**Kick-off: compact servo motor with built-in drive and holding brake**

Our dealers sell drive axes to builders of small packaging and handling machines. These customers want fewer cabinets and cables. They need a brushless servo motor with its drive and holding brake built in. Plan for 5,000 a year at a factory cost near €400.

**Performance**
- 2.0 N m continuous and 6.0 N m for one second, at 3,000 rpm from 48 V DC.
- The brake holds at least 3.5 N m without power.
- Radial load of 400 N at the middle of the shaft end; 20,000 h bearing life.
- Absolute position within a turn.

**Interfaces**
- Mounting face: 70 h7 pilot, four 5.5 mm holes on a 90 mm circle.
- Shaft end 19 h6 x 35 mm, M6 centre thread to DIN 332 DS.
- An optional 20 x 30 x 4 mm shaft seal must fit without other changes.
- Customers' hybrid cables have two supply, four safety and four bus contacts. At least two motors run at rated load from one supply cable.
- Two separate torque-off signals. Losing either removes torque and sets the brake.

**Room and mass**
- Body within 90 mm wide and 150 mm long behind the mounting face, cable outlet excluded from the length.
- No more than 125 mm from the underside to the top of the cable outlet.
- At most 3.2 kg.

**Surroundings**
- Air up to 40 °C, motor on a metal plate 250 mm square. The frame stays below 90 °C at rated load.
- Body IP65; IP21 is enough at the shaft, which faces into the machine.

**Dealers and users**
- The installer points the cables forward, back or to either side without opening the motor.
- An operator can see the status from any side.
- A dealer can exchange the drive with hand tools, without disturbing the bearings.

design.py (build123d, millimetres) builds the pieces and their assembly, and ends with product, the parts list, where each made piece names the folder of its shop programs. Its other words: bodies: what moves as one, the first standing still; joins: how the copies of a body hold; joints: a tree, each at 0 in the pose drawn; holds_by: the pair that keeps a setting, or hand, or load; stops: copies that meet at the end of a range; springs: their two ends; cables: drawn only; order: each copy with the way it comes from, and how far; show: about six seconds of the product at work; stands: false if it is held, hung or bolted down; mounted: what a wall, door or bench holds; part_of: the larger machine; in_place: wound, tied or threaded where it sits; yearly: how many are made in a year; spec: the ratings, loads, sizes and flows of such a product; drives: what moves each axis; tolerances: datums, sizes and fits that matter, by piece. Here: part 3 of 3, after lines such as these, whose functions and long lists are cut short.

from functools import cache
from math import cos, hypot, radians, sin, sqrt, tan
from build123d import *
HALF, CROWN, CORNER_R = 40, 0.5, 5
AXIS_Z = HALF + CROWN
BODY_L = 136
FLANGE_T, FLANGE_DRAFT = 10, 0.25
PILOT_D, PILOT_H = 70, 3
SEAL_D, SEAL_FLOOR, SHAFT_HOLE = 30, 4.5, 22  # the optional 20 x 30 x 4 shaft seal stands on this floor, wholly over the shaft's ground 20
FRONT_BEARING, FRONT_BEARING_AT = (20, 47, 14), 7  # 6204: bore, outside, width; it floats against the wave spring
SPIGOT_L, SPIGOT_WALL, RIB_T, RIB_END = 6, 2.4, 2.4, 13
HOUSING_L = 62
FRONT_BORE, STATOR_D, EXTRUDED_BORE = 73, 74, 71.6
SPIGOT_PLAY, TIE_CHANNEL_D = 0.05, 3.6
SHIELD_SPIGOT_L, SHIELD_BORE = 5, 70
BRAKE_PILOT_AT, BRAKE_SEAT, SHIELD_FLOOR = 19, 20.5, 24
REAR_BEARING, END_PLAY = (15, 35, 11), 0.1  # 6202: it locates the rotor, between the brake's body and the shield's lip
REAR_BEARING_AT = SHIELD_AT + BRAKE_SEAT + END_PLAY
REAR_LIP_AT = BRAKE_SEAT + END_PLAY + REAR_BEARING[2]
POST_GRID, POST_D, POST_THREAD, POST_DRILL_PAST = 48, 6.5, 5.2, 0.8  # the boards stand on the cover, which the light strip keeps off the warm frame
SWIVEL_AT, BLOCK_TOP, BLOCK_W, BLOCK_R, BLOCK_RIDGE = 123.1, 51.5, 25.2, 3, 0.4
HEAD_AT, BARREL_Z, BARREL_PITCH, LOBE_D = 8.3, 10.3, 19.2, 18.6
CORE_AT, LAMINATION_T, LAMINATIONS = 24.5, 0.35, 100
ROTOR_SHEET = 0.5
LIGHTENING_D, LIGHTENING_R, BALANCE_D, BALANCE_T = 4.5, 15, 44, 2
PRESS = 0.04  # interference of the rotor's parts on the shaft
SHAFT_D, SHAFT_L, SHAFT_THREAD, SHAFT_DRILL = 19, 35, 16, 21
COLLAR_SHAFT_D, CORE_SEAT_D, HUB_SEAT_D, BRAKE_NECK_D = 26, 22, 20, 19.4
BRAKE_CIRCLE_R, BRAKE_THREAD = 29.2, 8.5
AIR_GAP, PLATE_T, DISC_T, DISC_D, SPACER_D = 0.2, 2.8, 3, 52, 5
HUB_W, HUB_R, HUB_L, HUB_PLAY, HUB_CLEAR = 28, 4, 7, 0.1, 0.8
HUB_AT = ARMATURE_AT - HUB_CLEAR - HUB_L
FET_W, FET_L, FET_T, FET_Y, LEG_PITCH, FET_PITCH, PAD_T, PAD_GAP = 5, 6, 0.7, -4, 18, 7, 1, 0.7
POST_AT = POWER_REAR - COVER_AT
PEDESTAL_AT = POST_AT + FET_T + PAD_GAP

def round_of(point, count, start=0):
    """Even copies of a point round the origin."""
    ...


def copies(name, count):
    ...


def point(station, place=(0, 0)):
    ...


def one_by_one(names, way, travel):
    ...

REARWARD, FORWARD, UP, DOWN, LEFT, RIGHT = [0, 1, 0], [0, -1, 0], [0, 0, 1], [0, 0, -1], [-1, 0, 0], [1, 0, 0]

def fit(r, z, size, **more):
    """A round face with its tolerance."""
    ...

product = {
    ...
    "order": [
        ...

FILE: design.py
        {"group": "motor", "steps": [  # built upright and carried by the housing: the shield rests on it, and the rotor hangs in the rear bearing
            {"put": ["@rotor"]},  # the shaft's tip on the anvil, its end in a collet
            {"put": ["@housed stator"], "from": REARWARD, "travel": 100},  # lowered on a guide against the magnets' pull, on to a spigot like the flange's
            {"put": ["@brake"], "from": REARWARD, "travel": 60},  # slid on to the hub in the open, with no force
            {"put": ["Rear bearing inner ring-1", "Rear bearing outer ring-1"], "from": REARWARD, "travel": 35},  # by its inner ring: the force runs down the shaft into the anvil
            {"put": ["Shaft retaining ring-1"], "from": REARWARD, "travel": 25},
            {"put": ["@shield"], "from": REARWARD, "travel": 60},
            {"put": copies("Brake screw", 3), "from": REARWARD, "travel": 35}]},
        {"put": ["Front flange-1"]},  # on its mounting face, in a nest that leaves the shaft and the tie screws free
        *one_by_one(["Wave spring-1", "Front O-ring-1"], REARWARD, 20),
        {"put": ["@motor"], "from": REARWARD, "travel": 60},  # the front bearing slides into its seat
        {"put": copies("Tie screw", 4), "from": FORWARD, "travel": 80},
        *one_by_one(["Window grommet-1", "Encoder magnet-1", "Light strip-1", "@drive"], REARWARD, 40),
        {"put": copies("Cover screw", 4), "from": REARWARD, "travel": 40},
    ],
    "show": [
        {"move": {"connector swivel": 180}, "seconds": 1},
        {"move": {"brake release": AIR_GAP}, "light": True, "seconds": 0.3},
        {"move": {"shaft": 1080}, "seconds": 2, "steady": True},
        {"move": {"shaft": 720}, "seconds": 1},
        {"move": {"brake release": 0}, "seconds": 0.3},
        {"move": {"connector swivel": -90}, "seconds": 1},
        {"move": {"connector swivel": 0}, "seconds": 0.5},
    ],
    "tolerances": {
        "Shaft": {"general": "ISO 2768-mK", "datums": [[COLLAR_SHAFT_D / 2 - 1, 0, FRONT_BEARING_AT + FRONT_BEARING[2]], [FRONT_BEARING[0] / 2, 0, FRONT_BEARING_AT + 5]],
                  "features": [fit(SHAFT_D / 2, -SHAFT_L / 2, "h6", ra=0.8),
                               *[fit(bearing[0] / 2, station + 5, [0, 0.011], ra=0.4) for bearing, station in ((FRONT_BEARING, FRONT_BEARING_AT), (REAR_BEARING, REAR_BEARING_AT))],  # light press under the inner rings
                               *[fit((d + PRESS) / 2, station + 3, "h6", position=0.02) for d, station in ((CORE_SEAT_D, CORE_AT), (HUB_SEAT_D, HUB_AT))]]},
        "Front flange": {"general": "ISO 2768-mK", "datums": [[HALF - 2, 0, 0], [PILOT_D / 2, 0, -1]],
                         "features": [fit(PILOT_D / 2, -1, "h7"), fit(FRONT_BEARING[1] / 2, FRONT_BEARING_AT + 5, "H7", position=0.04),
                                      fit((FRONT_BORE - SPIGOT_PLAY) / 2, FLANGE_T + SPIGOT_L / 2, "h7", position=0.04), fit(SEAL_D / 2, 1, "H8")]},
        "Housing": {"general": "ISO 2768-mK", "datums": [[0, HALF - 0.5, HOUSING_L], [STATOR_D / 2, 0, HOUSING_L / 2]],
                    "features": [fit(STATOR_D / 2, HOUSING_L / 2, [-0.01, 0.02]), fit(FRONT_BORE / 2, SPIGOT_L, "H7", position=0.03)]},  # shrunk on the stator at 150 C
        "Rear shield": {"general": "ISO 2768-mK", "datums": [[0, HALF - 1, 0], [(STATOR_D - SPIGOT_PLAY) / 2, 0, -SHIELD_SPIGOT_L / 2]],
                        "features": [fit((STATOR_D - SPIGOT_PLAY) / 2, -SHIELD_SPIGOT_L / 2, "h7"), fit(REAR_BEARING[1] / 2, BRAKE_SEAT + 5, "H7", position=0.03),
                                     {"at": [REAR_BEARING[1] / 2 - 2, 0, REAR_LIP_AT], "place": 0.04}, {"at": [0, BRAKE_CIRCLE_R - 4, BRAKE_SEAT], "place": 0.04}]},
        "Rear cover": {"general": "ISO 2768-mK", "datums": [[POST_GRID / 2 + 2.4, POST_GRID / 2, POST_AT]], "features": [{"at": [0, FET_Y, PEDESTAL_AT], "place": 0.03}]},
        "Rotor lamination": {"general": "ISO 2768-mK", "datums": [[-LIGHTENING_R, 0, 0]], "features": [fit(CORE_SEAT_D / 2, ROTOR_SHEET / 2, [-0.04, 0.02])]},
        "Brake hub": {"general": "ISO 2768-mK", "datums": [[-HUB_W / 2 + 2, 0, 0], [-HUB_SEAT_D / 2, 0, HUB_L / 2]],
                      "features": [fit(HUB_SEAT_D / 2, HUB_L / 2, "H7"), *[{"at": [x, y, HUB_L / 2], "place": 0.02} for x, y in round_of((HUB_W / 2, 0), 4)]]},
        # The air gap is spacer less disc less armature: 0.2 +-0.05.
        "Brake disc": {"general": "ISO 2768-mK", "datums": [[DISC_D / 2 - 2, 0, 0]], "features": [{"at": [DISC_D / 2 - 2, 0, DISC_T], "place": 0.025}]},
        "Brake armature": {"general": "ISO 2768-mK", "datums": [[DISC_D / 2 - 2, 0, 0]], "features": [{"at": [DISC_D / 2 - 2, 0, PLATE_T], "place": 0.015}]},
    },
    "stands": False,
    "mounted": ["Front flange-1"],
    "part_of": "servo axis of a machine",
    "spec": {
        "size": [2 * AXIS_Z, BODY_L + SHAFT_L, AXIS_Z + BLOCK_TOP + BARREL_Z + LOBE_D / 2],
        "grams": 2700,
        "volts": 48, "watts": 690, "rpm": 3000, "ambient": 40,
        "ip": 65,  # the body; without the optional seal the shaft's side is IP21
        "mates": [["Front flange-1", "PCD 90"], ["Shaft-1", "M6"]],
        "loads": [{"on": "Shaft-1", "newtons": 400, "way": DOWN, "at": point(-SHAFT_L / 2)}, {"joint": "shaft", "newton_metres": 6}],
    },
}
